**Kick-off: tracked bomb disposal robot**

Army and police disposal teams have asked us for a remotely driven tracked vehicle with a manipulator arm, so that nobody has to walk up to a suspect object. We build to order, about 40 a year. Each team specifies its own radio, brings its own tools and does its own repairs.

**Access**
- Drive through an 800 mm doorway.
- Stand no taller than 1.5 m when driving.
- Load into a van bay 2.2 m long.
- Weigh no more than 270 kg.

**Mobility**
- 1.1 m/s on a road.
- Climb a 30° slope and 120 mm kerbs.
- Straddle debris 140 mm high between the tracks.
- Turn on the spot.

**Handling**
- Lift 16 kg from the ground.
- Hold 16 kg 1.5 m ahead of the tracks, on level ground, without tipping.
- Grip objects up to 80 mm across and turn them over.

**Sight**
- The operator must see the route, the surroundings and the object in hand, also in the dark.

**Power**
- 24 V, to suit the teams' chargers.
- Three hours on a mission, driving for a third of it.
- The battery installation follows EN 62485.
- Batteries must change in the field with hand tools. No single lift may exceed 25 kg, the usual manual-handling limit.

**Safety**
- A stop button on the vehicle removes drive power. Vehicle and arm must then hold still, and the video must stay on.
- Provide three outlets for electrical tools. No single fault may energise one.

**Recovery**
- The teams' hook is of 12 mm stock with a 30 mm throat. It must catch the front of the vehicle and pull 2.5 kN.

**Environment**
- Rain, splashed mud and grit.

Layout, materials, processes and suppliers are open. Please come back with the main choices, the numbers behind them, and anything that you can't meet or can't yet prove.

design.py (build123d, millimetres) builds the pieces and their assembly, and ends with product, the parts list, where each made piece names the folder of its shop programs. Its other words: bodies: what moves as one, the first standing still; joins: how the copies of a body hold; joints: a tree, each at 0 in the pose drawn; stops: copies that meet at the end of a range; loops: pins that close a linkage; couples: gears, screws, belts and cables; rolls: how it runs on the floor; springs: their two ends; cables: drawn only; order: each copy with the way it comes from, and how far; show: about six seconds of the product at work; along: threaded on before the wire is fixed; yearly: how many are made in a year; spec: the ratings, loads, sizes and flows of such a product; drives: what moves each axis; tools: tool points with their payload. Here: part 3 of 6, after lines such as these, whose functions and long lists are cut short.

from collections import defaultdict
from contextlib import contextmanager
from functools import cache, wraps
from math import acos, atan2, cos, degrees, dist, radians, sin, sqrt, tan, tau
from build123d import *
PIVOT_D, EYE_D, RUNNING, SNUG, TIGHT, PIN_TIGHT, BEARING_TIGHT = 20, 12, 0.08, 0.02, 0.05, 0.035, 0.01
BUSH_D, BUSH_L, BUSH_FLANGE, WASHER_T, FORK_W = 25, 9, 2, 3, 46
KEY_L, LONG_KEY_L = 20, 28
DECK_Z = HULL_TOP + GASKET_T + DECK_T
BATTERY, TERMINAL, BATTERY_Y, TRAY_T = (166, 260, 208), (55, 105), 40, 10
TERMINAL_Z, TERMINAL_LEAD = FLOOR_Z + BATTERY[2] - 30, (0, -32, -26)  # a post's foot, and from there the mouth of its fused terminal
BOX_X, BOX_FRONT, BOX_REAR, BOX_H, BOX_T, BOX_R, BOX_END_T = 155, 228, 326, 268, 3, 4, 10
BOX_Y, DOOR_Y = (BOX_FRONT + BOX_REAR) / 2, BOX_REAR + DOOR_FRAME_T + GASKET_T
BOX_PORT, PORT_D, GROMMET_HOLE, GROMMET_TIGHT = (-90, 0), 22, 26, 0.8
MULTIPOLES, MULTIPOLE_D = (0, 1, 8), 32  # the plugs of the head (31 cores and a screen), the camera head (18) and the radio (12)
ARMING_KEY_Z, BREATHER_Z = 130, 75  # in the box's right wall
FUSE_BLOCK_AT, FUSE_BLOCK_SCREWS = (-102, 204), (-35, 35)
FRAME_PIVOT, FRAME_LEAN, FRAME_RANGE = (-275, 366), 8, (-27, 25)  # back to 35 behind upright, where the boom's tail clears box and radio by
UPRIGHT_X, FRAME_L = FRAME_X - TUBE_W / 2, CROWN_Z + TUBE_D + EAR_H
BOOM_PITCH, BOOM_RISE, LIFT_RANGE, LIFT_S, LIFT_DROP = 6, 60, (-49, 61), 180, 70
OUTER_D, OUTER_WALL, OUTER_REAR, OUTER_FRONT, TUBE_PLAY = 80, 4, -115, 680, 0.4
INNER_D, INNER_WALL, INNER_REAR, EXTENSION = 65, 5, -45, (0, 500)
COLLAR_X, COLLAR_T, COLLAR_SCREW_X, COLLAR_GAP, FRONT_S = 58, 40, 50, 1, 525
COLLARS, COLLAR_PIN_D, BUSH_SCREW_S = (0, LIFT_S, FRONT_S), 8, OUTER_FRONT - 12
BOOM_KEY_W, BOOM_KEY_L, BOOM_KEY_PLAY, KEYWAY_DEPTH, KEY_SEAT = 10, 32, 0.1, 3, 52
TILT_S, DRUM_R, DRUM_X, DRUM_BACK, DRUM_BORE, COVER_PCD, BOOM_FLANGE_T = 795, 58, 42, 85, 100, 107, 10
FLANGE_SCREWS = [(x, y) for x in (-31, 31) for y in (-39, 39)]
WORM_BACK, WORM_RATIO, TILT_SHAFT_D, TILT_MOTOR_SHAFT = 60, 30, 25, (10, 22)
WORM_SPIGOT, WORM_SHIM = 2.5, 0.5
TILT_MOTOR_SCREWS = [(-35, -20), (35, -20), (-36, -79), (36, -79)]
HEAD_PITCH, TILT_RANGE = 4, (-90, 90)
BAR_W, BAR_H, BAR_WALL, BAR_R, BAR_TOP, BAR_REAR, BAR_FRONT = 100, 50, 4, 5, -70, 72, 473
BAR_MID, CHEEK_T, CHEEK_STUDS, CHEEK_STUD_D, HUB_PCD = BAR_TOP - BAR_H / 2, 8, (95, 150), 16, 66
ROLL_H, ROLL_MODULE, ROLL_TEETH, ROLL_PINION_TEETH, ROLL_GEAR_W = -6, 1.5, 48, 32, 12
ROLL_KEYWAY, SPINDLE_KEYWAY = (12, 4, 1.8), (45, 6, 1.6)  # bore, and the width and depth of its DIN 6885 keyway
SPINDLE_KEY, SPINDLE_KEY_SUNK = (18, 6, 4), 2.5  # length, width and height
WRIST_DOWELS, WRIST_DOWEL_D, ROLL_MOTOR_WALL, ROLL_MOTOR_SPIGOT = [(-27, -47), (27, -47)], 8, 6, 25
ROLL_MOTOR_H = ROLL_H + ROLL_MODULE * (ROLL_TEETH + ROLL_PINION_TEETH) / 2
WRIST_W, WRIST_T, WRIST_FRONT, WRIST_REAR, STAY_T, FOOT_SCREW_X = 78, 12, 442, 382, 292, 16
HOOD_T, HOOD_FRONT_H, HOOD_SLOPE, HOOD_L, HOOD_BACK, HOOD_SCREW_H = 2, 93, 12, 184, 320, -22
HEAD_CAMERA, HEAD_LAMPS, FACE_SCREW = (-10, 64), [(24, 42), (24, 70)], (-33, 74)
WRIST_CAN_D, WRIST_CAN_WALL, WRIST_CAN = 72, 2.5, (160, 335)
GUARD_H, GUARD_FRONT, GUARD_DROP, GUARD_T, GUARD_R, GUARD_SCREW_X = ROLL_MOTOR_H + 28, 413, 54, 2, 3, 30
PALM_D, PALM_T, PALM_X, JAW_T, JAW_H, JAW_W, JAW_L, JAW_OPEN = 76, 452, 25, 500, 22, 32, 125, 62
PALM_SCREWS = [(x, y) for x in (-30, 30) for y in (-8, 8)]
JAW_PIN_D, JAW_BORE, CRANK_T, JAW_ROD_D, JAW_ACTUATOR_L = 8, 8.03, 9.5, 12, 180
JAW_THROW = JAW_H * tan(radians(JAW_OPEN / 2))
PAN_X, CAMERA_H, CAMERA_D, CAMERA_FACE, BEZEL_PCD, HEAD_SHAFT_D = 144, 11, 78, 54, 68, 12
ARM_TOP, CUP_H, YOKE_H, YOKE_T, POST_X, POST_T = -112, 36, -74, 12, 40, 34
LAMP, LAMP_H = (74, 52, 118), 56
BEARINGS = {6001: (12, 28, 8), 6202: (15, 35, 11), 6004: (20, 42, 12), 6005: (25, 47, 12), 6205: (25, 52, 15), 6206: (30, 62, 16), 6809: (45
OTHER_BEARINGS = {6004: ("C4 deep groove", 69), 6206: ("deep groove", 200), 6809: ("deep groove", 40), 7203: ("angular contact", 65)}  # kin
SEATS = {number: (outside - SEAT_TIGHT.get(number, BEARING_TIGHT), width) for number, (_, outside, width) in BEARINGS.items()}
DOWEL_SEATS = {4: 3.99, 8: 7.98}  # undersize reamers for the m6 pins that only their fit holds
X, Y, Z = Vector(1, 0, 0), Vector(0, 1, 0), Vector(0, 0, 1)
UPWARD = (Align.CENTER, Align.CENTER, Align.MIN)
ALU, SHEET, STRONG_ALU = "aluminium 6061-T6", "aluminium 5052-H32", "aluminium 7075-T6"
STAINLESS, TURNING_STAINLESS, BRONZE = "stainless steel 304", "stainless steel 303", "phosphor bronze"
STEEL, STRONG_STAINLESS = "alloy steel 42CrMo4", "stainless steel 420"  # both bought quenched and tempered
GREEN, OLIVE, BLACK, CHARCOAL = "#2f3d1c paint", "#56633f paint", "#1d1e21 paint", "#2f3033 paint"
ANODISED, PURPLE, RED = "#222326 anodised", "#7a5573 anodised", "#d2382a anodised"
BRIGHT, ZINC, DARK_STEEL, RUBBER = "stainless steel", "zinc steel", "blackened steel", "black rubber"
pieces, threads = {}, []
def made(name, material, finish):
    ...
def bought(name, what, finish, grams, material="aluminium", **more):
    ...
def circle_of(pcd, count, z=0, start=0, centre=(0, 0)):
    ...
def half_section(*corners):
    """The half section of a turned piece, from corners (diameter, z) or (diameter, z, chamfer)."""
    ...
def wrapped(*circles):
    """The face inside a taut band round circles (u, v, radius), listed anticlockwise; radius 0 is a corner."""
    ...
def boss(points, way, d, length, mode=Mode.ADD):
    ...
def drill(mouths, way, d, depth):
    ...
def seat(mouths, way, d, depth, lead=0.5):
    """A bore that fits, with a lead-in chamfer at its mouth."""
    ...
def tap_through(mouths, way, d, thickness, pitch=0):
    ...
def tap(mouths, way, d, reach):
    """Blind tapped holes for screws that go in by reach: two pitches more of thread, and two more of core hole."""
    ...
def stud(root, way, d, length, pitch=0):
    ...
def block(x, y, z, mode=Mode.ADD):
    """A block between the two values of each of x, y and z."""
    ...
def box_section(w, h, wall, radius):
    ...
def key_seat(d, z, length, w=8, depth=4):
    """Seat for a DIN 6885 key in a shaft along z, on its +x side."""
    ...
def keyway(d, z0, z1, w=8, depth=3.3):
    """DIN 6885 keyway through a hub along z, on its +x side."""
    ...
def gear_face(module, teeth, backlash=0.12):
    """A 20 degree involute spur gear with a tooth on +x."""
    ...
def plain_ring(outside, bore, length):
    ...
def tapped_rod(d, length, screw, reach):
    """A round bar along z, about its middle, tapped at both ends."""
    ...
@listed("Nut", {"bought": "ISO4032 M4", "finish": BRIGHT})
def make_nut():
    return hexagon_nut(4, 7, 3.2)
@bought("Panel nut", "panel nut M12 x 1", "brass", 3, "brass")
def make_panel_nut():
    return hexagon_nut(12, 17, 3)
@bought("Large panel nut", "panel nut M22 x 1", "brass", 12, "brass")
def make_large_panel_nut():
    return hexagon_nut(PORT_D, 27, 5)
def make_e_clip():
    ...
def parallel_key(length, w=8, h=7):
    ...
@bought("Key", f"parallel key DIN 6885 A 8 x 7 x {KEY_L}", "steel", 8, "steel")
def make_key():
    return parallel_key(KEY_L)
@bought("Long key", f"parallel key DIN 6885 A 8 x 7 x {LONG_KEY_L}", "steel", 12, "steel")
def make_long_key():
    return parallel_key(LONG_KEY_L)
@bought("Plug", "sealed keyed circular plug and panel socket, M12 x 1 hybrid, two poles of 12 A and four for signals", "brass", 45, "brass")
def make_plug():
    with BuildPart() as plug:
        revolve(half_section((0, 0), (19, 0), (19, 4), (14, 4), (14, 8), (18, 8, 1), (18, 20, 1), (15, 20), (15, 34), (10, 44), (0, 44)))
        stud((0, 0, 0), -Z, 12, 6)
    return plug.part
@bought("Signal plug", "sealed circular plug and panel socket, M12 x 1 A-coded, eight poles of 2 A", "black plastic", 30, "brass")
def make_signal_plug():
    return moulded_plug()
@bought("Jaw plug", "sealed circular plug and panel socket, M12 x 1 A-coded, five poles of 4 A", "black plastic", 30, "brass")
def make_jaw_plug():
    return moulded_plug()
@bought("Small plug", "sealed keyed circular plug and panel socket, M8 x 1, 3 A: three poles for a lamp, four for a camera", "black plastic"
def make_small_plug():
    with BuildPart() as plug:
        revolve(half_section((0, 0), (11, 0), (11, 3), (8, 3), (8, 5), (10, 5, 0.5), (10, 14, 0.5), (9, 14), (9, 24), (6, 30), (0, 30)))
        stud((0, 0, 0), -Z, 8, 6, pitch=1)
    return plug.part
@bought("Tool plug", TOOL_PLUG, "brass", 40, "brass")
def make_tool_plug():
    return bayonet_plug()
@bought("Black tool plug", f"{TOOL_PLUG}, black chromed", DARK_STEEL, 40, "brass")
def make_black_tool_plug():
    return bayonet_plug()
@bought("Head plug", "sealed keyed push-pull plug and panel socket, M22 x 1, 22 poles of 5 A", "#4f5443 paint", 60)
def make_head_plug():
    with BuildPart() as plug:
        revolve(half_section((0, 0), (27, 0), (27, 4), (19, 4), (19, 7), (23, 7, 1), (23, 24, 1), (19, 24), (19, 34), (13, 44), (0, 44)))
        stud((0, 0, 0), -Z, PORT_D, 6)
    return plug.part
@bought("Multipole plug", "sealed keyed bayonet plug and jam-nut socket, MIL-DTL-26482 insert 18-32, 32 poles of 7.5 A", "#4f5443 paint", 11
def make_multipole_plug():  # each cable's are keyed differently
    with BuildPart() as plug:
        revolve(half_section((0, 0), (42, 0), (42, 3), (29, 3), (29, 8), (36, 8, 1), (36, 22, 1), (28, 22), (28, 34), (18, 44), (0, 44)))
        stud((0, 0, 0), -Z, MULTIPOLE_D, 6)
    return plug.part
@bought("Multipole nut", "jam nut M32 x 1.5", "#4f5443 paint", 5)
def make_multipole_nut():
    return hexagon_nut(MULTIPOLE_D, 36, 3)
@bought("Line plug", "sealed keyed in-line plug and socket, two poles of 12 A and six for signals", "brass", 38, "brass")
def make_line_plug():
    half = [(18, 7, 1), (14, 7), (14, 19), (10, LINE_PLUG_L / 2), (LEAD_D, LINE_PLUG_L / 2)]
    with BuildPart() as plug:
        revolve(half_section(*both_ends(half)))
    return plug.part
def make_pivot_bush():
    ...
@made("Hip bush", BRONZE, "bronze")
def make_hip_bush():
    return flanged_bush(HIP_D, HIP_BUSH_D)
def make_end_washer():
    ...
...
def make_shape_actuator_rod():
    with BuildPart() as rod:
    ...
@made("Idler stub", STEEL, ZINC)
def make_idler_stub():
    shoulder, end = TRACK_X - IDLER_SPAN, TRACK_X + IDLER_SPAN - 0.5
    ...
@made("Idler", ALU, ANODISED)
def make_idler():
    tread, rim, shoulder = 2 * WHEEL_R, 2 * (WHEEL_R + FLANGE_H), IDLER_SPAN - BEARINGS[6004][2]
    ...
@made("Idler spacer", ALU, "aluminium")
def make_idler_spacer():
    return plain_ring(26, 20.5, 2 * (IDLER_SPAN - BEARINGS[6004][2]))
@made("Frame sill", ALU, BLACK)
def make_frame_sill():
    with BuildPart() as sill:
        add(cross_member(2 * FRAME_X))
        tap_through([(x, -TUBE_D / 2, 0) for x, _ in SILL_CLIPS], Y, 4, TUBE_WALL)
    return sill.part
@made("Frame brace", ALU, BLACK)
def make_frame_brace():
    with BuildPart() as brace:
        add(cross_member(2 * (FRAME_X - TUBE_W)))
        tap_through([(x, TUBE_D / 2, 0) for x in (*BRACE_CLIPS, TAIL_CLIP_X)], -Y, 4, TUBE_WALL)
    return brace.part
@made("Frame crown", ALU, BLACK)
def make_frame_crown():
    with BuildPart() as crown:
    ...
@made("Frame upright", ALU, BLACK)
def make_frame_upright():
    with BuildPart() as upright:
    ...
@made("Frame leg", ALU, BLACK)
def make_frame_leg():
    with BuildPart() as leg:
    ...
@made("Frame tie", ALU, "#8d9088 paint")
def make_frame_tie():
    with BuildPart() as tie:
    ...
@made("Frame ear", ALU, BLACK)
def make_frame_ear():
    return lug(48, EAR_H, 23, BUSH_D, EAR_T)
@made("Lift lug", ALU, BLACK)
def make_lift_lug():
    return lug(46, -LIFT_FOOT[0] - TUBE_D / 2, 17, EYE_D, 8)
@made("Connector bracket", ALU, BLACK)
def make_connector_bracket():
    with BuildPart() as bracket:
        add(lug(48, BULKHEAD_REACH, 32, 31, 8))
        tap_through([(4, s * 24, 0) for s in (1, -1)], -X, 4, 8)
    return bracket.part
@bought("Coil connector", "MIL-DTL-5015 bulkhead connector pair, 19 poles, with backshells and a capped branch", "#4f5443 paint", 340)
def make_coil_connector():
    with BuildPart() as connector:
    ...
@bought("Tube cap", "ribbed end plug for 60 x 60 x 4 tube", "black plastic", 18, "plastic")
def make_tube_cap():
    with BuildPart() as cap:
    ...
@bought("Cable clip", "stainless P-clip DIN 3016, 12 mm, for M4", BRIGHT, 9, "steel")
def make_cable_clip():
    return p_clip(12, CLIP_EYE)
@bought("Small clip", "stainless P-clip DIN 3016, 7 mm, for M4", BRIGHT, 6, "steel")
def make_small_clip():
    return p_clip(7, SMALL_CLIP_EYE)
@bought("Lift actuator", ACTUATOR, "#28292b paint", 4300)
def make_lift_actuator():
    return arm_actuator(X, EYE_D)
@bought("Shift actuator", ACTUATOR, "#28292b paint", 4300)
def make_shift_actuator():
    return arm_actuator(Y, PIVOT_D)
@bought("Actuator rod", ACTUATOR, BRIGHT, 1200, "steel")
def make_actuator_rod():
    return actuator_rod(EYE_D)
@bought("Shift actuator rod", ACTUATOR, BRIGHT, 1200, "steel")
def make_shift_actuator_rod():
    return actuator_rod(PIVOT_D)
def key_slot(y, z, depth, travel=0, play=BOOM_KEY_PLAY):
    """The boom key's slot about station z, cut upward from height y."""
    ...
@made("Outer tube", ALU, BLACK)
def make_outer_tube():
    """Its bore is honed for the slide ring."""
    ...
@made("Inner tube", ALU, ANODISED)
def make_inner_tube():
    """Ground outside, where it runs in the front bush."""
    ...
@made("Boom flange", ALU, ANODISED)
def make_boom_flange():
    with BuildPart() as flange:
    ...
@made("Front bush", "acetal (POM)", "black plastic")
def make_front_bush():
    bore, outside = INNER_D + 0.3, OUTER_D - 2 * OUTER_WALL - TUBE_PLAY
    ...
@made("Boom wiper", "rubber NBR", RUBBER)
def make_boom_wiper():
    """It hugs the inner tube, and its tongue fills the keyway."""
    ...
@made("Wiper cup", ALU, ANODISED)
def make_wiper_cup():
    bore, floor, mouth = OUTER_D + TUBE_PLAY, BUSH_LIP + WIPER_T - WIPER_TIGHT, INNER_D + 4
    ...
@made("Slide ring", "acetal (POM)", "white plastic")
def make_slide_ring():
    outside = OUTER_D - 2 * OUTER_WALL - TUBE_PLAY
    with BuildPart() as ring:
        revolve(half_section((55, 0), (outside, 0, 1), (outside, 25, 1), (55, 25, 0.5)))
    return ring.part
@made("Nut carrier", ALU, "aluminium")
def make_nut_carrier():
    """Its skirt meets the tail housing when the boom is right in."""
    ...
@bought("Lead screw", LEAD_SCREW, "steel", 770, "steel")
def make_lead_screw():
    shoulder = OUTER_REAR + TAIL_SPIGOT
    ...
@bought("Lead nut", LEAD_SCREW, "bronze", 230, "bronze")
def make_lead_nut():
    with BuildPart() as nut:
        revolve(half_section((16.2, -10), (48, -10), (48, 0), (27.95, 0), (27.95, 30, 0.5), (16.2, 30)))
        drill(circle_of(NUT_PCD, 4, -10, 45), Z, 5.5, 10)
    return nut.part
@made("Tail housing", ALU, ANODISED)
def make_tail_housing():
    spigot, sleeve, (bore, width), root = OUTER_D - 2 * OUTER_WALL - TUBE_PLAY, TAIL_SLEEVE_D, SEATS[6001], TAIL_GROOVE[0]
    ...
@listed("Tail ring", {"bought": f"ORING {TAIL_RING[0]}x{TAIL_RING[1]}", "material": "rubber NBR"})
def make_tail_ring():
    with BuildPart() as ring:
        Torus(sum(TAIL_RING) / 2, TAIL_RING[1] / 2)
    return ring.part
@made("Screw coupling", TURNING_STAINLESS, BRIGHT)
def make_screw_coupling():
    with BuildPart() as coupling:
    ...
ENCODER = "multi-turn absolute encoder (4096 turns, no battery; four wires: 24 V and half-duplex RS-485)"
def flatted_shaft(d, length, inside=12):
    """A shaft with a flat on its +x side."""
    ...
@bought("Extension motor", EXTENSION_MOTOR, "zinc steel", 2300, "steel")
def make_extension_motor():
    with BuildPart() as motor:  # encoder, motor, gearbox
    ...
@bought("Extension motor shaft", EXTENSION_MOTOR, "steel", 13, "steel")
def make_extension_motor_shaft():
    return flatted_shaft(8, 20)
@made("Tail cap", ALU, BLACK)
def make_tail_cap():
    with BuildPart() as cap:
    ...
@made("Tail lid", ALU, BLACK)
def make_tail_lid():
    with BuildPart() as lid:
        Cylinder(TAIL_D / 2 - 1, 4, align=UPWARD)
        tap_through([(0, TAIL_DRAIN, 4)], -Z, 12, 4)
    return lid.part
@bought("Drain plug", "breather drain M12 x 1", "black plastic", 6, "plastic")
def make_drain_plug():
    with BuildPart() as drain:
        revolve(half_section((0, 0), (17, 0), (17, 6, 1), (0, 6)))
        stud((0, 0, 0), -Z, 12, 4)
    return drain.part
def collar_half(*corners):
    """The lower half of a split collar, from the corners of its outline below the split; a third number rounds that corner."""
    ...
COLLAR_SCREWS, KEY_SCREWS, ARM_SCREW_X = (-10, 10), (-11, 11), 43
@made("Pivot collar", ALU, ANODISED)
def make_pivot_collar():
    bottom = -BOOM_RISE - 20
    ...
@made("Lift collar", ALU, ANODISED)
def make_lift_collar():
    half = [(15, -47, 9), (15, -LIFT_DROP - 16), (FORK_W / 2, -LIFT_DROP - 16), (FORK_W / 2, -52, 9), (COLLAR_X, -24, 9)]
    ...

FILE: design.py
@made("Front collar", ALU, ANODISED)
def make_front_collar():
    leg = 2 * ARM_SCREW_X - COLLAR_X
    with BuildPart() as collar:
        add(collar_half((-COLLAR_X, -24, 9), (-28, -KEY_SEAT, 9), (leg, -KEY_SEAT, 9), (leg, ARM_TOP), (COLLAR_X, ARM_TOP)))
        key_slot(-KEY_SEAT, 0, 14)
        tap([(x, -KEY_SEAT, 0) for x in KEY_SCREWS], Y, 4, 6)
        tap([(ARM_SCREW_X, ARM_TOP, z) for z in COLLAR_SCREWS], Y, 6, 10)
    return collar.part


@made("Collar cap", ALU, ANODISED)
def make_collar_cap():
    with BuildPart() as cap:
        with BuildSketch() as outline:
            Circle(OUTER_D / 2 + 10)
            RectangleRounded(2 * COLLAR_X, 60, 2)
            fillet([v for v in outline.vertices() if abs(v.X) < COLLAR_SCREW_X and abs(v.Y) > 1], 9)
            Circle(OUTER_D / 2, mode=Mode.SUBTRACT)
        extrude(amount=COLLAR_T / 2, both=True)
        split(bisect_by=Plane(Y * COLLAR_GAP / 2, z_dir=Y))
        drill([(s * COLLAR_SCREW_X, 30, z) for s in (1, -1) for z in COLLAR_SCREWS], -Y, 6.6, 30)
        drill([Y * (OUTER_D / 2 + 10)], -Y, DOWEL_SEATS[COLLAR_PIN_D], 11)
    return cap.part


@made("Boom key", BRONZE, "bronze")
def make_boom_key():
    reach = KEY_SEAT - INNER_D / 2 + KEYWAY_DEPTH - 0.3
    with BuildPart() as key:
        with BuildSketch():
            RectangleRounded(32, BOOM_KEY_L + 4, 4)
        extrude(amount=4)
        with BuildSketch():
            SlotOverall(BOOM_KEY_L, BOOM_KEY_W, rotation=90)
        extrude(amount=-reach)
        drill([(x, 0, 0) for x in KEY_SCREWS], Z, 4.5, 4)
    return key.part


# ---------------------------------------------------------------- head tilt
WORM_CAP_SCREWS, COVER_IN, COVER_OUT, HUB_END = [(x, y, 0) for x in (-25, 25) for y in (-16, 16)], 28, 49, 76
COVER_SCREWS, TILT_SEAL = circle_of(COVER_PCD, 6, start=30), (35, 5)
TILT_KEYS = (12 - HUB_END, 0, HUB_END - 12)
WORM_SHOULDERS = [DRUM_R - BEARINGS[7203][2] - sunk for sunk in (0, WORM_SPIGOT + WORM_SHIM)]  # at the motor and at the cap
JUNCTION_SCREWS = [(-DRUM_X, y, 11 - DRUM_BACK) for y in (-6, 16)]
COIL_ENTRY, HEAD_ENTRY, TILT_GLAND = (-67, -16, -119), (-89, 8, -119), (-67, 5, -150)  # on the boom junction


@made("Tilt housing", ALU, ANODISED)
def make_tilt_housing():
    with BuildPart() as housing:
        extrude(Plane.YZ * wrapped((0, 0, DRUM_R), (-DRUM_R, -DRUM_BACK, 0), (DRUM_R, -DRUM_BACK, 0)), DRUM_X, both=True)
        drill([(-DRUM_X, 0, 0)], X, DRUM_BORE, 2 * DRUM_X)
        drill([(0, DRUM_R, -WORM_BACK)], -Y, SEATS[7203][0], 2 * DRUM_R)
        for s in (1, -1):
            tap([(s * DRUM_X, y, z) for y, z, _ in COVER_SCREWS], X * -s, 3, 8)
        tap([(x, y, -DRUM_BACK) for x, y in FLANGE_SCREWS], Z, 8, 15)
        tap([(x, DRUM_R, z) for x, z in TILT_MOTOR_SCREWS], -Y, 4, 6)
        tap([(x, -DRUM_R, z - WORM_BACK) for x, z, _ in WORM_CAP_SCREWS], Y, 4, 7)
        tap(JUNCTION_SCREWS, X, 4, 8)
    return housing.part


@made("Tilt cover", ALU, ANODISED)
def make_tilt_cover():
    shoulder, seal_floor = COVER_IN + BEARINGS[6005][2], COVER_OUT - TILT_SEAL[1]
    with BuildPart() as cover:
        revolve(half_section((SEATS[6005][0], COVER_IN, 0.5), (DRUM_BORE - RUNNING, COVER_IN, 1), (DRUM_BORE - RUNNING, DRUM_X), (2 * DRUM_R, DRUM_X), (2 * DRUM_R, COVER_OUT, 0.5),
                             (TILT_SEAL[0], COVER_OUT, 0.5), (TILT_SEAL[0], seal_floor), (26, seal_floor), (26, shoulder + 2), (40, shoulder + 2), (40, shoulder), (SEATS[6005][0], shoulder)))
        for d, depth in ((3.4, COVER_OUT - DRUM_X), (6, 3)):
            drill([(x, y, COVER_OUT) for x, y, _ in COVER_SCREWS], -Z, d, depth)
    return cover.part


@bought("Tilt seal", "shaft seal 25 x 35 x 5", RUBBER, 6, "rubber NBR")
def make_tilt_seal():
    return lip_seal(TILT_SHAFT_D, *TILT_SEAL)


@made("Tilt shaft", STEEL, ZINC)
def make_tilt_shaft():
    snug, tight, journal, end = TILT_SHAFT_D - SNUG, TILT_SHAFT_D + BEARING_TIGHT, COVER_IN + SEATS[6005][1], HUB_END - 0.5
    with BuildPart() as shaft:
        revolve(half_section((0, -end), (snug, -end, 1), (snug, -journal - 1), (tight, -journal), (tight, -COVER_IN), (31, -COVER_IN), (31, -15), (tight, -15),
                             (tight, journal), (snug, journal + 1), (snug, end, 1), (0, end)))
        for z in TILT_KEYS:
            key_seat(TILT_SHAFT_D, z, KEY_L if z else LONG_KEY_L)
        for s in (1, -1):
            tap([(0, 0, s * end)], Z * -s, 8, 13)
    return shaft.part


@made("Tilt spacer", ALU, "aluminium")
def make_tilt_spacer():
    return plain_ring(31, 25.5, COVER_IN - 15)


WORM_SET = "worm reducer set 30:1, module 3, 60 centres, 170 N m: hardened steel worm, and bronze wheel 98 across on a steel hub"


@bought("Worm wheel", WORM_SET, "bronze", 1120, "bronze")
def make_worm_wheel():
    with BuildPart() as wheel:
        revolve(half_section((25, -15), (44, -15), (44, -12), (83, -12, 1), (83, 12, 1), (44, 12), (44, 15), (25, 15)))
        keyway(25, -15, 15)
    return wheel.part


@bought("Worm", WORM_SET, "steel", 410, "steel")
def make_worm():
    journal, length = BEARINGS[7203][0] + BEARING_TIGHT, BEARINGS[7203][2] - 0.5
    upper, lower = ([(36, s * 22, 3), (22, s * 22), (22, s * z), (journal, s * z), (journal, s * (z + length), 0.5), (0, s * (z + length))] for s, z in zip((1, -1), WORM_SHOULDERS))
    with BuildPart() as worm:
        revolve(half_section(*upper, *reversed(lower)))
        with Locations(Plane(Z * DRUM_R, x_dir=X, z_dir=-Z)):
            add(flatted_shaft(*TILT_MOTOR_SHAFT), mode=Mode.SUBTRACT)
    return worm.part


@made("Worm cap", ALU, ANODISED)
def make_worm_cap():
    with BuildPart() as cap:
        with BuildSketch():
            RectangleRounded(62, 46, 6)
        extrude(amount=5)
        boss([Z * 0], -Z, SEATS[7203][0] - 0.2, WORM_SPIGOT)
        drill([Z * 0], -Z, 33, WORM_SPIGOT)
        drill(WORM_CAP_SCREWS, Z, 4.5, 5)
    return cap.part


@bought("Worm shim", "laminated peel shim 33 x 39.8 x 1, in layers of 0.025", BRIGHT, 1.5, "stainless steel")
def make_worm_shim():  # peeled at assembly until the worm has 0.02 to 0.05 of end play
    return plain_ring(SEATS[7203][0] - 0.2, 33, WORM_SHIM)


@bought("Boom junction", "sealed junction box with terminal strip, M32 and M22 entries and a cable gland", BLACK, 150)
def make_boom_junction():
    with BuildPart() as junction:
        block((HEAD_ENTRY[0], -DRUM_X - 3), (COIL_ENTRY[1], 22), (TILT_GLAND[2], -DRUM_BACK - 3))
        fillet(junction.edges().filter_by(Axis.Y).group_by(Axis.X)[0], 5)
        block((-DRUM_X - 4, -DRUM_X), (COIL_ENTRY[1], 22), (-DRUM_BACK - 9, 17 - DRUM_BACK))
        boss([TILT_GLAND], -Z, 14, 12)
        tap([COIL_ENTRY], Y, MULTIPOLE_D, 6)
        tap([HEAD_ENTRY], X, PORT_D, 6)
        drill(JUNCTION_SCREWS, -X, 4.5, 4)
    return junction.part


TILT_MOTOR, TILT_MOTOR_END = f"right-angle DC gear motor 24 V 100 W, 40:1, with spring brake and {ENCODER}", (0, 31, -187)


@bought("Tilt motor", TILT_MOTOR, "#9fb0ba paint", 1550)
def make_tilt_motor():
    middle = -50
    with BuildPart() as motor:
        block((-DRUM_X, DRUM_X), (0, 6), (-DRUM_BACK, -14))
        for x, d, height in ((-24, 46, 50), (17, 54, 44)):  # gear drums, each with a screwed lid
            boss([(x, 6, middle)], Y, d - 12, 10)
            boss([(x, 16, middle)], Y, d, height - 16)
            boss([(x, height, middle)], Y, d + 4, 4)
            boss([(x, height + 4, middle)], Y, 16, 4)
            boss([(u, height + 4, v) for u, v, _ in circle_of(d - 8, 4, start=45, centre=(x, middle))], Y, 5.5, 2)
        for d, start, length in ((12, -40, 16), (19, -56, 14)):  # brake release knob
            boss([(start, 42, middle)], -X, d, length)
        boss([TILT_MOTOR_END], Z, 48, 130)
        drill([(0, 0, -WORM_BACK)], Y, 33, 1.5)
        drill([(0, 0, -WORM_BACK)], Y, TILT_MOTOR_SHAFT[0] + 0.2, 12.2)
        drill([(x, 0, z) for x, z in TILT_MOTOR_SCREWS], Y, 4.5, 6)
    return motor.part


@bought("Tilt motor shaft", TILT_MOTOR, "steel", 20, "steel")
def make_tilt_motor_shaft():
    return flatted_shaft(*TILT_MOTOR_SHAFT)


@made("Tilt hub", STRONG_ALU, ANODISED)
def make_tilt_hub():
    back = BAR_W / 2 + CHEEK_T
    with BuildPart() as hub:
        revolve(half_section((TILT_SHAFT_D, BAR_W / 2, 0.5), (43.7, BAR_W / 2, 0.5), (43.7, back), (100, back), (100, back + 5), (46, HUB_END), (TILT_SHAFT_D, HUB_END)))
        keyway(TILT_SHAFT_D, BAR_W / 2, HUB_END)
        drill(circle_of(HUB_PCD, 4, HUB_END, 45), -Z, 6.6, HUB_END - back)
        drill(circle_of(HUB_PCD, 4, HUB_END, 45), -Z, 11, HUB_END - back - 4.5)
    return hub.part


@made("Head cheek", ALU, ANODISED)
def make_head_cheek():
    with BuildPart() as cheek:
        extrude(Plane.YZ * wrapped((0, 0, DRUM_R), *[(BAR_MID, t, BAR_H / 2 - 2) for t in reversed(CHEEK_STUDS)]), CHEEK_T / 2, both=True)
        drill([(CHEEK_T / 2, 0, 0)], -X, 44, CHEEK_T)
        drill([(CHEEK_T / 2, BAR_MID, t) for t in CHEEK_STUDS], -X, 8.2, CHEEK_T)
        tap_through([(CHEEK_T / 2, y, z) for y, z, _ in circle_of(HUB_PCD, 4, start=45)], -X, 6, CHEEK_T)
    return cheek.part


FOOT_SCREWS = [(s * FOOT_SCREW_X, t) for t in (WRIST_FRONT - WRIST_T / 2, WRIST_REAR - WRIST_T / 2, STAY_T - 5) for s in (1, -1)]
BAR_SOCKET_X, BAR_PORT_T = -8, 235
BAR_SCREWS = [(s * 36, BAR_TOP, 120) for s in (1, -1)]
JUNCTION_TOP, JUNCTION_SPAN = BAR_TOP + 30, (80, 150)
HEAD_INLET, JAW_OUTLET, ROLL_OUTLET, *SMALL_OUTLETS = [(x, JUNCTION_TOP, t) for x, t in ((-14, 98), (17, 95), (-18, 136), (0, 140), (20, 140), (18, 120))]
TOOL_OUTLET = (0, BAR_TOP + 14, JUNCTION_SPAN[1])


@made("Tool bar", ALU, CHARCOAL)
def make_tool_bar():
    with BuildPart() as bar:
        extrude(Pos(0, BAR_MID, BAR_REAR) * box_section(BAR_W, BAR_H, BAR_WALL, BAR_R), BAR_FRONT - BAR_REAR)
        drill([(-BAR_W / 2, BAR_MID, t) for t in CHEEK_STUDS], X, CHEEK_STUD_D, BAR_W)
        drill([(x, BAR_TOP, t) for x, t in FOOT_SCREWS], -Y, 6.6, BAR_WALL)
        drill([(x, BAR_TOP - BAR_H, t) for x, t in FOOT_SCREWS], Y, 13, BAR_WALL)
        drill([(0, BAR_TOP, BAR_PORT_T)], -Y, GROMMET_HOLE, BAR_WALL)
        tap_through(BAR_SCREWS, -Y, 4, BAR_WALL)
    return bar.part


@bought("Head junction", "sealed distribution box with terminal strip, one M22, three M12 and three M8 entries", BLACK, 170)
def make_head_junction():
    with BuildPart() as junction:
        block((-30, 30), (BAR_TOP, JUNCTION_TOP), JUNCTION_SPAN)
        fillet(junction.edges().filter_by(Axis.Y), 4)
        block((-42, 42), (BAR_TOP, BAR_TOP + 4), (BAR_SCREWS[0][2] - 8, BAR_SCREWS[0][2] + 8))
        drill(BAR_SCREWS, Y, 4.5, 4)
        tap([HEAD_INLET], -Y, PORT_D, 6)
        tap([JAW_OUTLET, ROLL_OUTLET], -Y, 12, 6)
        tap([TOOL_OUTLET], -Z, 12, 6)
        tap_through(SMALL_OUTLETS, -Y, 8, 8, pitch=1)
    return junction.part


@made("Cheek stud", ALU, CHARCOAL)
def make_cheek_stud():
    return tapped_rod(CHEEK_STUD_D, BAR_W, 8, 12)


@made("Bar end", ALU, CHARCOAL)
def make_bar_end():
    with BuildPart() as end:
        with BuildSketch():
            RectangleRounded(BAR_W, BAR_H, BAR_R)
            with Locations((31, 0)):
                Circle(13, mode=Mode.SUBTRACT)
        extrude(amount=6)
        tap_through([(BAR_SOCKET_X, 0, 6)], -Z, 12, 6)
    return end.part


@bought("Tool socket", "sealed three-lug bayonet socket for a tool plug, on an M12 x 1 bush", BRIGHT, 22, "steel")
def make_tool_socket():
    with BuildPart() as socket:
        revolve(half_section((0, 0), (22, 0), (22, 9, 1), (15, 9), (15, 2), (0, 2)))
        stud((0, 0, 0), -Z, 12, 10)
    return socket.part


# ---------------------------------------------------------------- wrist and gripper
def wrist_plate(top, seat_way, dowel_hole):
    with BuildPart() as plate:
        block((-WRIST_W / 2, WRIST_W / 2), (BAR_TOP, top), (-WRIST_T, 0))
        fillet(plate.edges().filter_by(Axis.Z).group_by(Axis.Y)[0], 14)
        seat([Y * ROLL_H - (Z + seat_way) * WRIST_T / 2], seat_way, *SEATS[6809])
        drill([(0, ROLL_H, 0)], -Z, 54, WRIST_T)
        drill([(*p, 0) for p in WRIST_DOWELS], -Z, dowel_hole, WRIST_T)
        for s in (1, -1):
            tap([(s * FOOT_SCREW_X, BAR_TOP, -WRIST_T / 2)], Y, 6, 12)
            tap([(s * WRIST_W / 2, HOOD_SCREW_H, -WRIST_T / 2)], X * -s, 4, 6)
    return plate.part


@made("Wrist front", ALU, ANODISED)
def make_wrist_front():
    with BuildPart() as plate:
        add(wrist_plate(HOOD_FRONT_H - 2.5, -Z, DOWEL_SEATS[WRIST_DOWEL_D]))
        tap_through([(*HEAD_CAMERA, 0)], -Z, 16, WRIST_T)
        tap_through([(*p, 0) for p in HEAD_LAMPS], -Z, 12, WRIST_T)
        tap_through([(*FACE_SCREW, 0)], -Z, 4, WRIST_T)
    return plate.part


ROLL_MOTOR_SCREWS = circle_of(35, 4, start=45)
GUARD_SCREWS = [(s * GUARD_SCREW_X, GUARD_H, WRIST_REAR - WRIST_T / 2) for s in (1, -1)]

@made("Wrist rear", ALU, ANODISED)
def make_wrist_rear():
    with BuildPart() as plate:
        add(wrist_plate(GUARD_H, Z, WRIST_DOWEL_D))
        tap([Vector(p) - Z * WRIST_REAR for p in GUARD_SCREWS], -Y, 4, 9)
        drill([(0, ROLL_MOTOR_H, 0)], -Z, ROLL_MOTOR_SPIGOT, WRIST_T)
        drill([(0, ROLL_MOTOR_H, -WRIST_T)], Z, 43, WRIST_T - ROLL_MOTOR_WALL)
        drill([Vector(p) + Y * ROLL_MOTOR_H for p in ROLL_MOTOR_SCREWS], -Z, 4.5, WRIST_T)
    return plate.part


@made("Pinion guard", SHEET, "aluminium")
def make_pinion_guard():
    """It stands between the roll gears and the leads of the camera and its lamps."""
    rear, top, foot = WRIST_REAR - WRIST_T, GUARD_H + GUARD_T, GUARD_H - GUARD_DROP
    with BuildPart() as guard:
        with BuildSketch(Plane.YZ) as section:
            Polygon((GUARD_H, rear), (top, rear), (top, GUARD_FRONT), (foot, GUARD_FRONT), (foot, GUARD_FRONT - GUARD_T), (GUARD_H, GUARD_FRONT - GUARD_T), align=None)
            fillet(section.vertices().sort_by_distance((top, GUARD_FRONT, 0))[1], GUARD_R)
            fillet(section.vertices().sort_by_distance((top, GUARD_FRONT, 0))[0], GUARD_R + GUARD_T)
        extrude(amount=WRIST_W / 2 - 1, both=True)
        drill(GUARD_SCREWS, Y, 4.5, GUARD_T)
    return guard.part


SIGHT_SCREW = (10, HOOD_T, -80)
HOOD_RIDGE = Vector(sin(radians(HOOD_SLOPE)), -cos(radians(HOOD_SLOPE)))


@made("Hood side", SHEET, CHARCOAL)
def make_hood_side():
    front = Vector(HOOD_FRONT_H - HOOD_T, WRIST_FRONT + 2)
    rear = front + HOOD_RIDGE * HOOD_L
    with BuildPart() as side:
        with BuildSketch(Plane.YZ) as outline:
            Polygon(front, (BAR_TOP + 1, front.Y), (BAR_TOP + 1, HOOD_BACK), (74, HOOD_BACK), (82, rear.Y), rear, align=None)
            fillet(outline.vertices().sort_by_distance((BAR_TOP, HOOD_BACK, 0))[0], 30)
            fillet(outline.vertices().sort_by_distance((74, HOOD_BACK, 0))[0], 6)
        extrude(amount=HOOD_T / 2, both=True)
        drill([(HOOD_T / 2, HOOD_SCREW_H, t - WRIST_T / 2) for t in (WRIST_FRONT, WRIST_REAR)], -X, 4.5, HOOD_T)
    return side.part


@made("Hood top", SHEET, CHARCOAL)
def make_hood_top():
    with BuildPart() as top:
        block((-WRIST_W / 2 - HOOD_T, WRIST_W / 2 + HOOD_T), (0, HOOD_T), (-HOOD_L, 0))
        drill([SIGHT_SCREW], -Y, 4.5, HOOD_T)
    return top.part


@bought("Head camera", "sealed bullet camera 12 V 2 W, M16 x 1", "black plastic", 90)
def make_head_camera():
    with BuildPart() as camera:
        revolve(half_section((0, 0), (40, 0), (40, 6), (37, 6), (37, 16, 1), (29, 16), (24, 10), (14, 10), (10, 12), (0, 12.5)))
        stud((0, 0, 0), -Z, 16, 18)
    return camera.part


@bought("Head lamp", "sealed LED spot 24 V 3 W, M12 x 1", "chrome", 25)
def make_head_lamp():
    with BuildPart() as lamp:
        revolve(half_section((0, 0), (19, 0), (19, 9, 1), (15, 9), (6, 4), (0, 4)))
        stud((0, 0, 0), -Z, 12, 16)
    return lamp.part


ROLL_GEAR_T, SPINDLE_STEP, SPINDLE_BORE = WRIST_REAR + 4, PALM_T - JAW_ACTUATOR_L - 20, 36.5
SPINDLE_TAIL = SPINDLE_STEP - 58
SPINDLE_D, SPINDLE_KEY_T, SPINDLE_COLLAR_L = SPINDLE_KEYWAY[0], ROLL_GEAR_T + 11, 9
CIRCLIP_T, CIRCLIP_GROOVE = WRIST_REAR - WRIST_T - SPINDLE_COLLAR_L - 0.1, (42.5, 1.85)  # DIN 471


@made("Roll spindle", STRONG_ALU, ANODISED)
def make_roll_spindle():
    """Tight in the front bearing; gear, rear bearing and collars slide on."""
    snug, tight, journal, (root, width) = SPINDLE_D - 2 * SNUG, SPINDLE_D + BEARING_TIGHT, WRIST_FRONT - BEARINGS[6809][2], CIRCLIP_GROOVE
    with BuildPart() as spindle:
        revolve(half_section((8, SPINDLE_TAIL), (20, SPINDLE_TAIL, 0.5), (20, SPINDLE_STEP), (snug, SPINDLE_STEP, 1), (snug, CIRCLIP_T - width), (root, CIRCLIP_T - width), (root, CIRCLIP_T), (snug, CIRCLIP_T),
                             (snug, journal - 1), (tight, journal), (tight, WRIST_FRONT), (48.5, WRIST_FRONT), (48.5, WRIST_FRONT + 2),
                             (PALM_D, WRIST_FRONT + 2, 0.5), (PALM_D, PALM_T, 1), (SPINDLE_BORE, PALM_T, 0.5), (SPINDLE_BORE, SPINDLE_STEP + 8), (8, SPINDLE_STEP + 8)))
        key_seat(SPINDLE_D, SPINDLE_KEY_T, *SPINDLE_KEY[:2], SPINDLE_KEY_SUNK)
        tap_through([(x, y, PALM_T) for x, y in PALM_SCREWS], -Z, 4, 8)
    return spindle.part


@bought("Spindle key", "parallel key DIN 6885-3 A 6 x 4 x 18", "steel", 3, "steel")
def make_spindle_key():
    return parallel_key(*SPINDLE_KEY)


@bought("Circlip", "circlip DIN 471 45 x 1.75", DARK_STEEL, 8, "spring steel", flexible=True)
def make_circlip():
    with BuildPart() as clip:
        add(plain_ring(51, CIRCLIP_GROOVE[0], 1.75))
        block((0, 30), (-2, 2), (0, 2), Mode.SUBTRACT)
    return clip.part


def roll_gear(teeth, hub, bore, *key):
    """Keyed; a set screw on the key keeps it in its place."""
    with BuildPart() as gear:
        extrude(gear_face(ROLL_MODULE, teeth), ROLL_GEAR_W, dir=Z)
        boss([Z * ROLL_GEAR_W], Z, hub, 10)
        drill([Z * 0], Z, bore, 22)
        keyway(bore, 0, 22, *key)
        tap_through([(hub / 2, 0, 17)], -X, 5, (hub - bore) / 2 + 1)
    return gear.part


@made("Roll gear", STEEL, DARK_STEEL)
def make_roll_gear():
    return roll_gear(ROLL_TEETH, 60, *SPINDLE_KEYWAY)


@made("Roll pinion", STEEL, DARK_STEEL)
def make_roll_pinion():
    return roll_gear(ROLL_PINION_TEETH, 28, *ROLL_KEYWAY)


@made("Spindle collar", ALU, "aluminium")
def make_spindle_collar():
    return plain_ring(48.5, SPINDLE_D + 0.1, SPINDLE_COLLAR_L)


@made("Wrist spacer", ALU, "aluminium")
def make_wrist_spacer():
    return plain_ring(14, WRIST_DOWEL_D + 0.5, WRIST_FRONT - WRIST_T - WRIST_REAR)


ROLL_MOTOR = f"DC motor 24 V 20 W, 32 x 62, with brake, {ENCODER} and 42 mm planetary gearbox 270:1 for 15 N m (22 peak), 12 mm shaft in two ball bearings for 850 N"
ROLL_GEARBOX_L, ROLL_MOTOR_L = 73, 185  # motor 62, brake 26 and encoder 24 behind the gearbox


@bought("Roll motor", ROLL_MOTOR, "black paint", 1100, "steel")
def make_roll_motor():  # a catalogue unit, whose brake and encoder stand out behind the hood
    spigot, bore = ROLL_MOTOR_SPIGOT - 0.05, ROLL_KEYWAY[0] + 0.2
    with BuildPart() as motor:
        revolve(half_section((0, -ROLL_MOTOR_L), (32, -ROLL_MOTOR_L, 1), (32, -ROLL_GEARBOX_L), (42, -ROLL_GEARBOX_L), (42, 0), (spigot, 0), (spigot, 3, 0.5), (bore, 3), (bore, -12.2), (0, -12.2)))
        tap(ROLL_MOTOR_SCREWS, -Z, 4, 6)
    return motor.part


@bought("Roll motor shaft", ROLL_MOTOR, "steel", 40, "steel")
def make_roll_motor_shaft():
    d, w, _ = ROLL_KEYWAY
    with BuildPart() as shaft:
        revolve(half_section((0, -12), (d, -12), (d, 32, 0.5), (0, 32)))
        block((3.5, 7.5), (-w / 2, w / 2), (11, 31))  # DIN 6885 key 4 x 4
    return shaft.part


SLIP_RING, SLIP_RING_L = "through-bore slip ring 20 x 66, six ways of 5 A", 50


@bought("Slip ring stator", SLIP_RING, BLACK, 190)
def make_slip_ring_stator():
    with BuildPart() as stator:
        add(plain_ring(66, 30.4, SLIP_RING_L))
        drill([(-33, 0, SLIP_RING_L / 2)], X, 4.2, 5)  # for the screw that keeps it from turning
    return stator.part


@bought("Slip ring rotor", SLIP_RING, "aluminium", 60)
def make_slip_ring_rotor():
    with BuildPart() as rotor:
        add(plain_ring(30, 20, SPINDLE_STEP - SPINDLE_TAIL))
        tap_through([(15, 0, SLIP_RING_L + 4)], -X, 4, 5.5)
    return rotor.part


@made("Wrist can", ALU, ANODISED)
def make_wrist_can():
    """It covers the spindle's tail and the slip ring."""
    with BuildPart() as can:
        boss([Z * WRIST_CAN[0]], Z, WRIST_CAN_D, WRIST_CAN[1] - WRIST_CAN[0])
        drill([Z * WRIST_CAN[0]], Z, WRIST_CAN_D - 2 * WRIST_CAN_WALL, WRIST_CAN[1] - WRIST_CAN[0])
        tap_through([(-WRIST_CAN_D / 2, 0, SPINDLE_TAIL + SLIP_RING_L / 2)], X, 4, WRIST_CAN_WALL + 0.5)
    return can.part


CAN_LEAD = Y * 24


@bought("Can cap", "rubber end cap for 72 x 2.5 tube, with a slit entry for a 4 mm lead", RUBBER, 20, "rubber EPDM")
def make_can_cap():
    bore = WRIST_CAN_D - 2 * WRIST_CAN_WALL + GROMMET_TIGHT
    with BuildPart() as cap:
        revolve(half_section((0, 0), (bore - 6, 0), (bore - 6, 8), (bore, 8, 1), (bore, 0), (WRIST_CAN_D, 0), (WRIST_CAN_D, -3, 1), (0, -3)))
        drill([CAN_LEAD], -Z, 4, 3)
    return cap.part


STAY_SCREW = Vector(cos(radians(60)), sin(radians(60)))


@made("Slip ring stay", ALU, RED)
def make_slip_ring_stay():
    with BuildPart() as stay:
        with BuildSketch() as outline:
            Circle(43)
            Rectangle(48, ROLL_H - BAR_TOP, align=(Align.CENTER, Align.MAX))
            fillet([v for v in outline.vertices() if BAR_TOP - ROLL_H + 1 < v.Y < -1], 8)
            Circle(WRIST_CAN_D / 2 + 0.15, mode=Mode.SUBTRACT)
        extrude(amount=10)
        tap([(s * FOOT_SCREW_X, BAR_TOP - ROLL_H, 5) for s in (1, -1)], Y, 6, 12)
        tap_through([STAY_SCREW * 43 + Z * 5], -STAY_SCREW, 5, 8)
    return stay.part


JAW_ACTUATOR = f"in-line linear actuator 36 x {JAW_ACTUATOR_L}, 24 V 45 W, 3600 N at 3 mm/s, 28 stroke, self-locking, with potentiometer"


@bought("Jaw actuator", JAW_ACTUATOR, "aluminium", 900)
def make_jaw_actuator():
    with BuildPart() as case:  # screw and potentiometer 52, thrust bearing 15, gearing 41, motor 72
        boss([Z * 0], -Z, 36, JAW_ACTUATOR_L)
        stud((0, 0, 0), Z, 16, 13)
        drill([Z * 13], -Z, JAW_ROD_D + 0.2, 45)
    return case.part


@bought("Jaw actuator rod", JAW_ACTUATOR, BRIGHT, 60, "steel")
def make_jaw_actuator_rod():
    with BuildPart() as rod:
        revolve(half_section((0, -62), (JAW_ROD_D, -62), (JAW_ROD_D, 9, 1), (0, 9)))
        drill([X * -JAW_ROD_D], X, JAW_PIN_D, 2 * JAW_ROD_D)
    return rod.part


PALM_BASE, PALM_TIP = PALM_T + 14, JAW_T + 17
PALM_SLOT = (JAW_PIN_D + 0.1, PALM_TIP - JAW_T + JAW_THROW + JAW_PIN_D / 2 + 0.5)  # width and depth of the cross pin's guide


def palm_blank():
    grooves = [corner for z in (PALM_T + 4, PALM_T + 9) for corner in ((PALM_D, z), (PALM_D - 2, z), (PALM_D - 2, z + 1.5), (PALM_D, z + 1.5))]
    with BuildPart() as blank:
        revolve(half_section((0, PALM_T), (PALM_D, PALM_T, 1), *grooves, (PALM_D, PALM_TIP, 5), (0, PALM_TIP)))
    return blank.part


@made("Palm", STRONG_ALU, ANODISED)
def make_palm():
    base, tip = PALM_BASE, PALM_TIP
    with BuildPart() as palm:
        add(palm_blank())
        block((-JAW_W / 2 - 0.2, JAW_W / 2 + 0.2), (-PALM_D, PALM_D), (base, tip), Mode.SUBTRACT)
        for s in (1, -1):
            block((s * PALM_X, s * PALM_D), (-PALM_D, PALM_D), (base, tip), Mode.SUBTRACT)
            drill([(PALM_X, s * JAW_H, JAW_T)], -X, DOWEL_SEATS[JAW_PIN_D], 2 * PALM_X)
        block((-PALM_D, PALM_D), (-PALM_SLOT[0] / 2, PALM_SLOT[0] / 2), (tip - PALM_SLOT[1], tip), Mode.SUBTRACT)
        tap_through([Z * PALM_T], Z, 16, 14)
        drill([(x, y, base) for x, y in PALM_SCREWS], -Z, 4.5, 14)
    return palm.part


PAD_T, PAD_L, FLANK_PAD_L = 3, 26, 48
JAW_HUB, JAW_ELBOW = (0, 0, 9.5), (20, 42, 10)  # the rounds of a finger's outline: y, z and radius
JAW_TIP, JAW_HEEL = ((PAD_T - JAW_H + 6, z, 6) for z in (JAW_L - 6, JAW_L - 6 - PAD_L))


@made("Jaw", STRONG_ALU, ANODISED)
def make_jaw():
    lever = Vector(-cos(radians(JAW_OPEN / 2)), -sin(radians(JAW_OPEN / 2)))
    with BuildPart() as jaw:
        with BuildSketch(Plane.YZ) as finger:
            add(wrapped(JAW_HUB, JAW_ELBOW))
            add(wrapped(JAW_ELBOW, JAW_TIP, JAW_HEEL))
            fillet(finger.vertices().sort_by_distance((8, 41, 0))[0], 10)
        extrude(amount=JAW_W / 2, both=True)
        with BuildSketch(Plane.YZ.offset(JAW_W / 2)) as crank:
            add(finger.sketch_local)
            add(wrapped(JAW_HUB, (lever.X * 26, lever.Y * 26, 8)))
            fillet(crank.vertices().sort_by_distance((-8, 8, 0))[0], 10)
            with Locations(lever * 23.8):
                SlotCenterToCenter(4.6, PALM_SLOT[0], rotation=JAW_OPEN / 2, mode=Mode.SUBTRACT)
        extrude(amount=-CRANK_T)
        drill([X * JAW_W / 2], -X, JAW_BORE, JAW_W)
    return jaw.part


def grip_pad(length):
    with BuildPart() as pad:
        with BuildSketch():
            RectangleRounded(JAW_W, length, 2)
        extrude(amount=PAD_T)
    return pad.part


@made("Jaw pad", "rubber NBR", RUBBER)
def make_jaw_pad():
    return grip_pad(PAD_L)


@made("Flank pad", "rubber NBR", RUBBER)
def make_flank_pad():  # the lined flanks hook behind anything up to 95 across
    return grip_pad(FLANK_PAD_L)


# ---------------------------------------------------------------- pan-and-tilt camera
HEAD_MOTOR = "sealed flat worm gear motor 24 V 5 W, 3 N m, with slip clutch, RS-485 absolute encoder, output bearings and a side lead with plug"
ARM_CLIP_X, CABLE_WAY_D, CUP_WAY, POST_WAY, CASE_WAY = -48, 8, (0, 33, 18), (36, 0, 18), (-10, 0, -32)
LEAD_SLOT = (2 * POST_WAY[2] + CABLE_WAY_D + 0.1, CABLE_WAY_D + 0.1)  # about the mouth of a motor's bore: its lead slides in with it
HEAD_MOTOR_SCREWS, POST_SCREWS, MODULE_SCREWS = (-18, 18), (-10, 10), circle_of(46, 2, start=45)
CAMERA_REAR, CAMERA_FLOOR, CAMERA_MOUTH, CAMERA_SET_SCREWS = -32, 10, CAMERA_FACE - 6, [(28, 0), (0, 28)]


@bought("Camera motor", HEAD_MOTOR, "black plastic", 230)
def make_camera_motor():
    with BuildPart() as motor:
        revolve(half_section((0, -30), (56, -30, 1), (56, 0, 1), (12.2, 0), (12.2, -12.2), (0, -12.2)))
        tap([(0, y, -30) for y in HEAD_MOTOR_SCREWS], Z, 4, 9)
    return motor.part


@bought("Camera motor shaft", HEAD_MOTOR, "steel", 30, "steel")
def make_camera_motor_shaft():
    return flatted_shaft(HEAD_SHAFT_D, 18)


@bought("Small grommet", "slit sealing grommet 4 for an 8 hole", RUBBER, 0.5, "rubber EPDM")
def make_small_grommet():
    with BuildPart() as grommet:
        revolve(half_section((4, -4), (CABLE_WAY_D + GROMMET_TIGHT, -4, 0.5), (CABLE_WAY_D + GROMMET_TIGHT, 0), (11, 0), (11, 2, 0.5), (4, 2)))
    return grommet.part


@bought("Slot grommet", "slit U-shaped sealing grommet 4 for an 8 slot", RUBBER, 1.5, "rubber EPDM")
def make_slot_grommet():  # it is bedded in silicone adhesive
    with BuildPart() as grommet:
        for width, amount in ((CABLE_WAY_D + GROMMET_TIGHT, -4), (11, 2)):
            with BuildSketch():
                Circle(width / 2)
                Rectangle(POST_WAY[2], width, align=(Align.MIN, Align.CENTER))
                Circle(2, mode=Mode.SUBTRACT)
            extrude(amount=amount)
    return grommet.part


def lead_slot(mouth, way, depth):
    with BuildSketch(Plane(mouth, x_dir=Z, z_dir=way)) as slot:
        SlotOverall(*LEAD_SLOT)
    extrude(slot.sketch, depth, dir=way, mode=Mode.SUBTRACT)


@made("Camera arm", ALU, ANODISED)
def make_camera_arm():
    root = ARM_SCREW_X - PAN_X
    with BuildPart() as arm:
        extrude(wrapped((0, 0, 33), (root - 12, 17, 3), (root - 12, -17, 3)), 10, dir=-Z)
        drill([(root, y, 0) for y in COLLAR_SCREWS], -Z, 6.6, 10)
        drill([(x, 0, 0) for x in HEAD_MOTOR_SCREWS], -Z, 4.5, 10)
        tap_through([(ARM_CLIP_X, 0, -10)], Z, 4, 10)
    return arm.part


@made("Pan cup", ALU, ANODISED)
def make_pan_cup():
    with BuildPart() as cup:
        revolve(half_section((0, 0), (66, 0, 0.5), (66, CUP_H, 1), (56.4, CUP_H, 0.5), (56.4, CUP_H - 30), (0, CUP_H - 30)))
        drill([(x, 0, 0) for x in HEAD_MOTOR_SCREWS], Z, 4.5, CUP_H - 30)
        lead_slot((*CUP_WAY[:2], CUP_H), -Y, 6)
    return cup.part


@made("Pan yoke", ALU, ANODISED)
def make_pan_yoke():
    end = POST_X + POST_T - 3
    with BuildPart() as yoke:
        extrude(wrapped((0, 0, 33), (end, -17, 3), (end, 17, 3)), YOKE_T, dir=Z)
        drill([Z * 0], Z, HEAD_SHAFT_D, YOKE_T)
        drill([(POST_X + POST_T / 2, y, 0) for y in POST_SCREWS], Z, 5.5, YOKE_T)
        drill([(0, 33, YOKE_T / 2)], -Y, 5.5, 15)
        tap_through([(0, 18, YOKE_T / 2)], -Y, 5, 13)
    return yoke.part


@made("Tilt post", ALU, ANODISED)
def make_tilt_post():
    foot = YOKE_H + YOKE_T - CAMERA_H
    with BuildPart() as post:
        with BuildSketch() as outline:
            Circle(36)
            Rectangle(36, -foot, align=(Align.CENTER, Align.MAX))
            fillet([v for v in outline.vertices() if foot + 1 < v.Y < -1], 10)
        extrude(amount=POST_T)
        drill([Z * 0], Z, 56.4, 30)
        drill([(0, y, POST_T) for y in HEAD_MOTOR_SCREWS], -Z, 4.5, POST_T - 30)
        lead_slot((*POST_WAY[:2], 0), -X, 9)
        tap([(x, foot, POST_T / 2) for x in POST_SCREWS], Y, 5, 8)
    return post.part


def camera_blank():
    with BuildPart() as blank:
        revolve(half_section((0, CAMERA_REAR), (CAMERA_D, CAMERA_REAR, 3), (CAMERA_D, CAMERA_MOUTH, 0.5), (58, CAMERA_MOUTH, 0.5), (58, CAMERA_FLOOR), (0, CAMERA_FLOOR)))
    return blank.part


@made("Camera case", ALU, ANODISED)
def make_camera_case():
    r = CAMERA_D / 2
    with BuildPart() as case:
        add(camera_blank())
        tap(circle_of(BEZEL_PCD, 6, CAMERA_MOUTH), -Z, 3, 6)
        tap([Vector(p) + Z * CAMERA_FLOOR for p in MODULE_SCREWS], -Z, 3, 5)
        drill([X * r], -X, HEAD_SHAFT_D, 20)
        drill([(x, y, CAMERA_REAR) for x, y in CAMERA_SET_SCREWS], Z, 5.5, 14)
        tap_through([(x, y, CAMERA_REAR + 14) for x, y in CAMERA_SET_SCREWS], Z, 5, 13)
        block((-r, r), (r - 2, r), (-11, 11), Mode.SUBTRACT)
        drill([Y * (r - 2)], -Y, HEAD_SHAFT_D, 17)
        drill([CASE_WAY], Z, CABLE_WAY_D, CAMERA_FLOOR - CAMERA_REAR)
    return case.part


@made("Camera bezel", ALU, ANODISED)
def make_camera_bezel():
    with BuildPart() as bezel:
        revolve(half_section((56.2, 0), (CAMERA_D, 0), (CAMERA_D, 6, 1), (50, 6, 1), (50, 2), (56.2, 2)))
        drill(circle_of(BEZEL_PCD, 6), Z, 3.4, 6)
    return bezel.part


@bought("Camera window", "toughened glass disc 56 x 2", "clear", 12, "glass")
def make_camera_window():
    with BuildPart() as window:
        Cylinder(28, 2, align=UPWARD)
    return window.part


@bought("Camera module", "colour zoom camera module 12 V 3 W", "black plastic", 110, "plastic")
def make_camera_module():
    with BuildPart() as module:
        revolve(half_section((0, 0), (54, 0), (54, 3), (36, 3), (36, 34, 1), (28, 34), (22, 30), (0, 32)))
        drill(MODULE_SCREWS, Z, 3.4, 3)
    return module.part


WORK_LAMP, LENS = "LED work lamp 24 V 18 W with wire guard and 12 mm spigot", (54, 100)


@bought("Lamp", WORK_LAMP, BLACK, 420)
def make_lamp():
    w, depth, h = LAMP
    middle, front, foot = LAMP_H + h / 2, CAMERA_FACE - 4, CAMERA_D / 2 - 2
    with BuildPart() as lamp:
        block((-w / 2, w / 2), (LAMP_H, LAMP_H + h), (front - depth, front))
        chamfer(lamp.edges().filter_by(Axis.X).group_by(Axis.Z)[0].sort_by(Axis.Y)[-1], 18)
        fillet(lamp.edges().filter_by(Axis.Y), 4)
        block((-LENS[0] / 2, LENS[0] / 2), (middle - LENS[1] / 2, middle + LENS[1] / 2), (front - 6, front), Mode.SUBTRACT)
        for k in (-1, 0, 1):
            boss([(4 - w / 2, middle + 29 * k, front + 0.8)], X, 3, w - 8)
        boss([Y * foot], Y, 18, LAMP_H - foot)
        with Locations(Plane(Y * foot, x_dir=-Z, z_dir=-Y)):
            add(flatted_shaft(HEAD_SHAFT_D - RUNNING, 15))
    return lamp.part


@bought("Lamp lens", WORK_LAMP, "#e6e8ea plastic", 60, "glass")
def make_lamp_lens():
    with BuildPart() as lens:
        Box(*LENS, 5, align=UPWARD)
        chamfer(lens.edges().group_by(Axis.Z)[-1], 2)
    return lens.part


# ---------------------------------------------------------------- putting it together: where each copy stands, on which body, and the way it comes in
places, bodies, joins, joints, order = defaultdict(list), defaultdict(list), [], [], []
loops, couples, stops, springs, drives = [], [], [], [], []
benches = [order]


def at(origin, z=Z, x=None):
    return Location(Plane(Vector(origin), x_dir=x, z_dir=z))


def spot(frame, point=(0, 0, 0)):
    return (frame * Pos(Vector(point))).position


def heading(frame, way=Z):
    return spot(frame, way) - spot(frame)


def copy_of(piece, body, place):
    name = piece if isinstance(piece, str) else piece.title
    places[name].append(place)
    bodies[body].append(f"{name}-{len(places[name])}")
    return bodies[body][-1]


def step(copies, way, travel, **how):
    benches[-1].append({"put": copies, **(how or {"from": list(way), "travel": travel} if benches[-1] else {})})


def put(piece, body, *where, way=Z, travel=120, weld=(), press=(), glue=(), **how):
    """Places copies in one step; they come from way, in their own frame, and are joined to the copies named."""
    copies = [copy_of(piece, body, place) for place in where]
    step(copies, heading(where[0], way), travel, **how)
    for kind, others in (("weld", weld), ("press", press), ("glue", glue)):
        joins.extend([copy, other, kind] for copy in copies for other in ([others] if isinstance(others, str) else others))
    return copies if len(copies) > 1 else copies[0]


def unit(fixed, moving, way=Z, travel=120):
    """Places the two parts of a bought unit together, each given as (piece, body, place)."""
    pair = [copy_of(*fixed), copy_of(*moving)]
    step(pair, heading(fixed[2], way), travel)
    return pair


@contextmanager
def aside(name, way=Z, travel=300, **how):
    """What is put within is built on a bench of its own, and then comes in as one."""
    benches.append([])
    yield
    order.append({"group": name, "steps": benches.pop()})
    step([f"@{name}"], way, travel, **how)

def screws(kind, d, length, body, frame, points=((0, 0, 0),), out=Z, travel=0, **how):
    # every screw is set in medium-strength thread sealant
    name = f"{kind} screw M{d}x{length}"
    pieces[name] = {"bought": f"{dict(Cap='ISO4762', Button='ISO7380', Set='ISO4026')[kind]} M{d}x{length}", "finish": BRIGHT}
    return put(name, body, *[frame * at(p, out) for p in points], travel=travel or length + 10, **how)


def dowels(d, length, body, *where, **how):
    # m6 pins in reamed holes, drawn at their nominal size
    pieces[f"Dowel {d}x{length}"] = {"bought": f"ISO2338 {d}x{length}"}
    return put(f"Dowel {d}x{length}", body, *where, travel=max(60, length + 10), **how)


def bearing(number, place, housing, shaft, way=Z, travel=90):
    """housing and shaft: (body, the copy that the ring is pressed to, if any)."""
    bore, outside, width = BEARINGS[number]
    for ring, share in (("outer", 0.6), ("inner", 0.4)):
        pieces[f"Bearing {number} {ring}"] = {"bought": f"BEARING {number}"} if number not in OTHER_BEARINGS else {
            "bought": f"sealed {OTHER_BEARINGS[number][0]} ball bearing {number}-2RS {bore} x {outside} x {width}", "material": "steel", "finish": "steel", "grams": share * OTHER_BEARINGS[number][1]}
    rings = unit((f"Bearing {number} outer", housing[0], place), (f"Bearing {number} inner", shaft[0], place), way, travel)
    joins.extend([ring, other, "press"] for ring, side in zip(rings, (housing, shaft)) for other in side[1:])
    return rings


def end_screw(body, place, washer=make_end_washer):
    put(washer, body, place, travel=30)
    screws("Button", 8, 16, body, place, [Z * WASHER_T])


def clevis_pin(body, middle):
    put(make_clevis_pin, body, middle * Pos(0, 0, -FORK_W / 2), way=-Z, travel=60)
    put(make_e_clip, body, middle * Pos(0, 0, FORK_W / 2 + 0.3), way=-X, travel=14)


def bushes(body, middle, width, host):
    for s in (1, -1):
        put(make_pivot_bush, body, middle * at(X * s * width / 2, X * s), travel=14, press=host)


def joint(name, on, moves, point, axis, kind="hinge", **more):
    joints.append({"name": name, "type": kind, "on": on, "moves": moves, "at": list(Vector(point)), "axis": list(Vector(axis)), **more})


def ram(name, on, foot, to, eye):
    """An actuator pinned to two bodies: its case swings on the first, and its rod closes the loop."""
    joint(f"{name} swing", on, f"{name} case", foot, X)
    joint(f"{name} stroke", f"{name} case", f"{name} rod", foot, (eye - foot).normalized(), "slide")
    loops.append({"between": [f"{name} rod", to], "at": list(eye), "axis": list(X)})


def drive(name, by, rated, peak, speed):
    drives.append({"joint": name, "by": by, "rated": rated, "peak": peak, "speed": speed, "brake": True})


WORLD = Location()
FRAME = Location((0, *FRAME_PIVOT), (-FRAME_LEAN, 0, 0))
BOOM_PIVOT = spot(FRAME, Z * FRAME_L)
BOOM = Location(BOOM_PIVOT, (90 - BOOM_PITCH, 0, 0)) * Pos(0, BOOM_RISE, 0)
DRUM = BOOM * Pos(0, 0, TILT_S)
HEAD = DRUM * Rot(BOOM_PITCH - HEAD_PITCH, 0, 0)
ROLL = HEAD * Pos(0, ROLL_H, 0)
PAN = BOOM * at((PAN_X, 0, FRONT_S), Y, X)
CAMERA = BOOM * Pos(PAN_X, CAMERA_H, FRONT_S)
BOX = Pos(0, BOX_Y, DECK_Z)
DOOR = Pos(0, DOOR_Y, DECK_Z)
END_POSTS = {s: Pos(s * (BATTERY[0] / 2 + TERMINAL[0]), BATTERY_Y - TERMINAL[1], TERMINAL_Z) for s in (1, -1)}
ARMING_KEY = BOX * at((-BOX_X, 0, ARMING_KEY_Z), -X)
FUSE_BLOCK = DOOR * at((FUSE_BLOCK_AT[0], 0, FUSE_BLOCK_AT[1]), -Y, X)
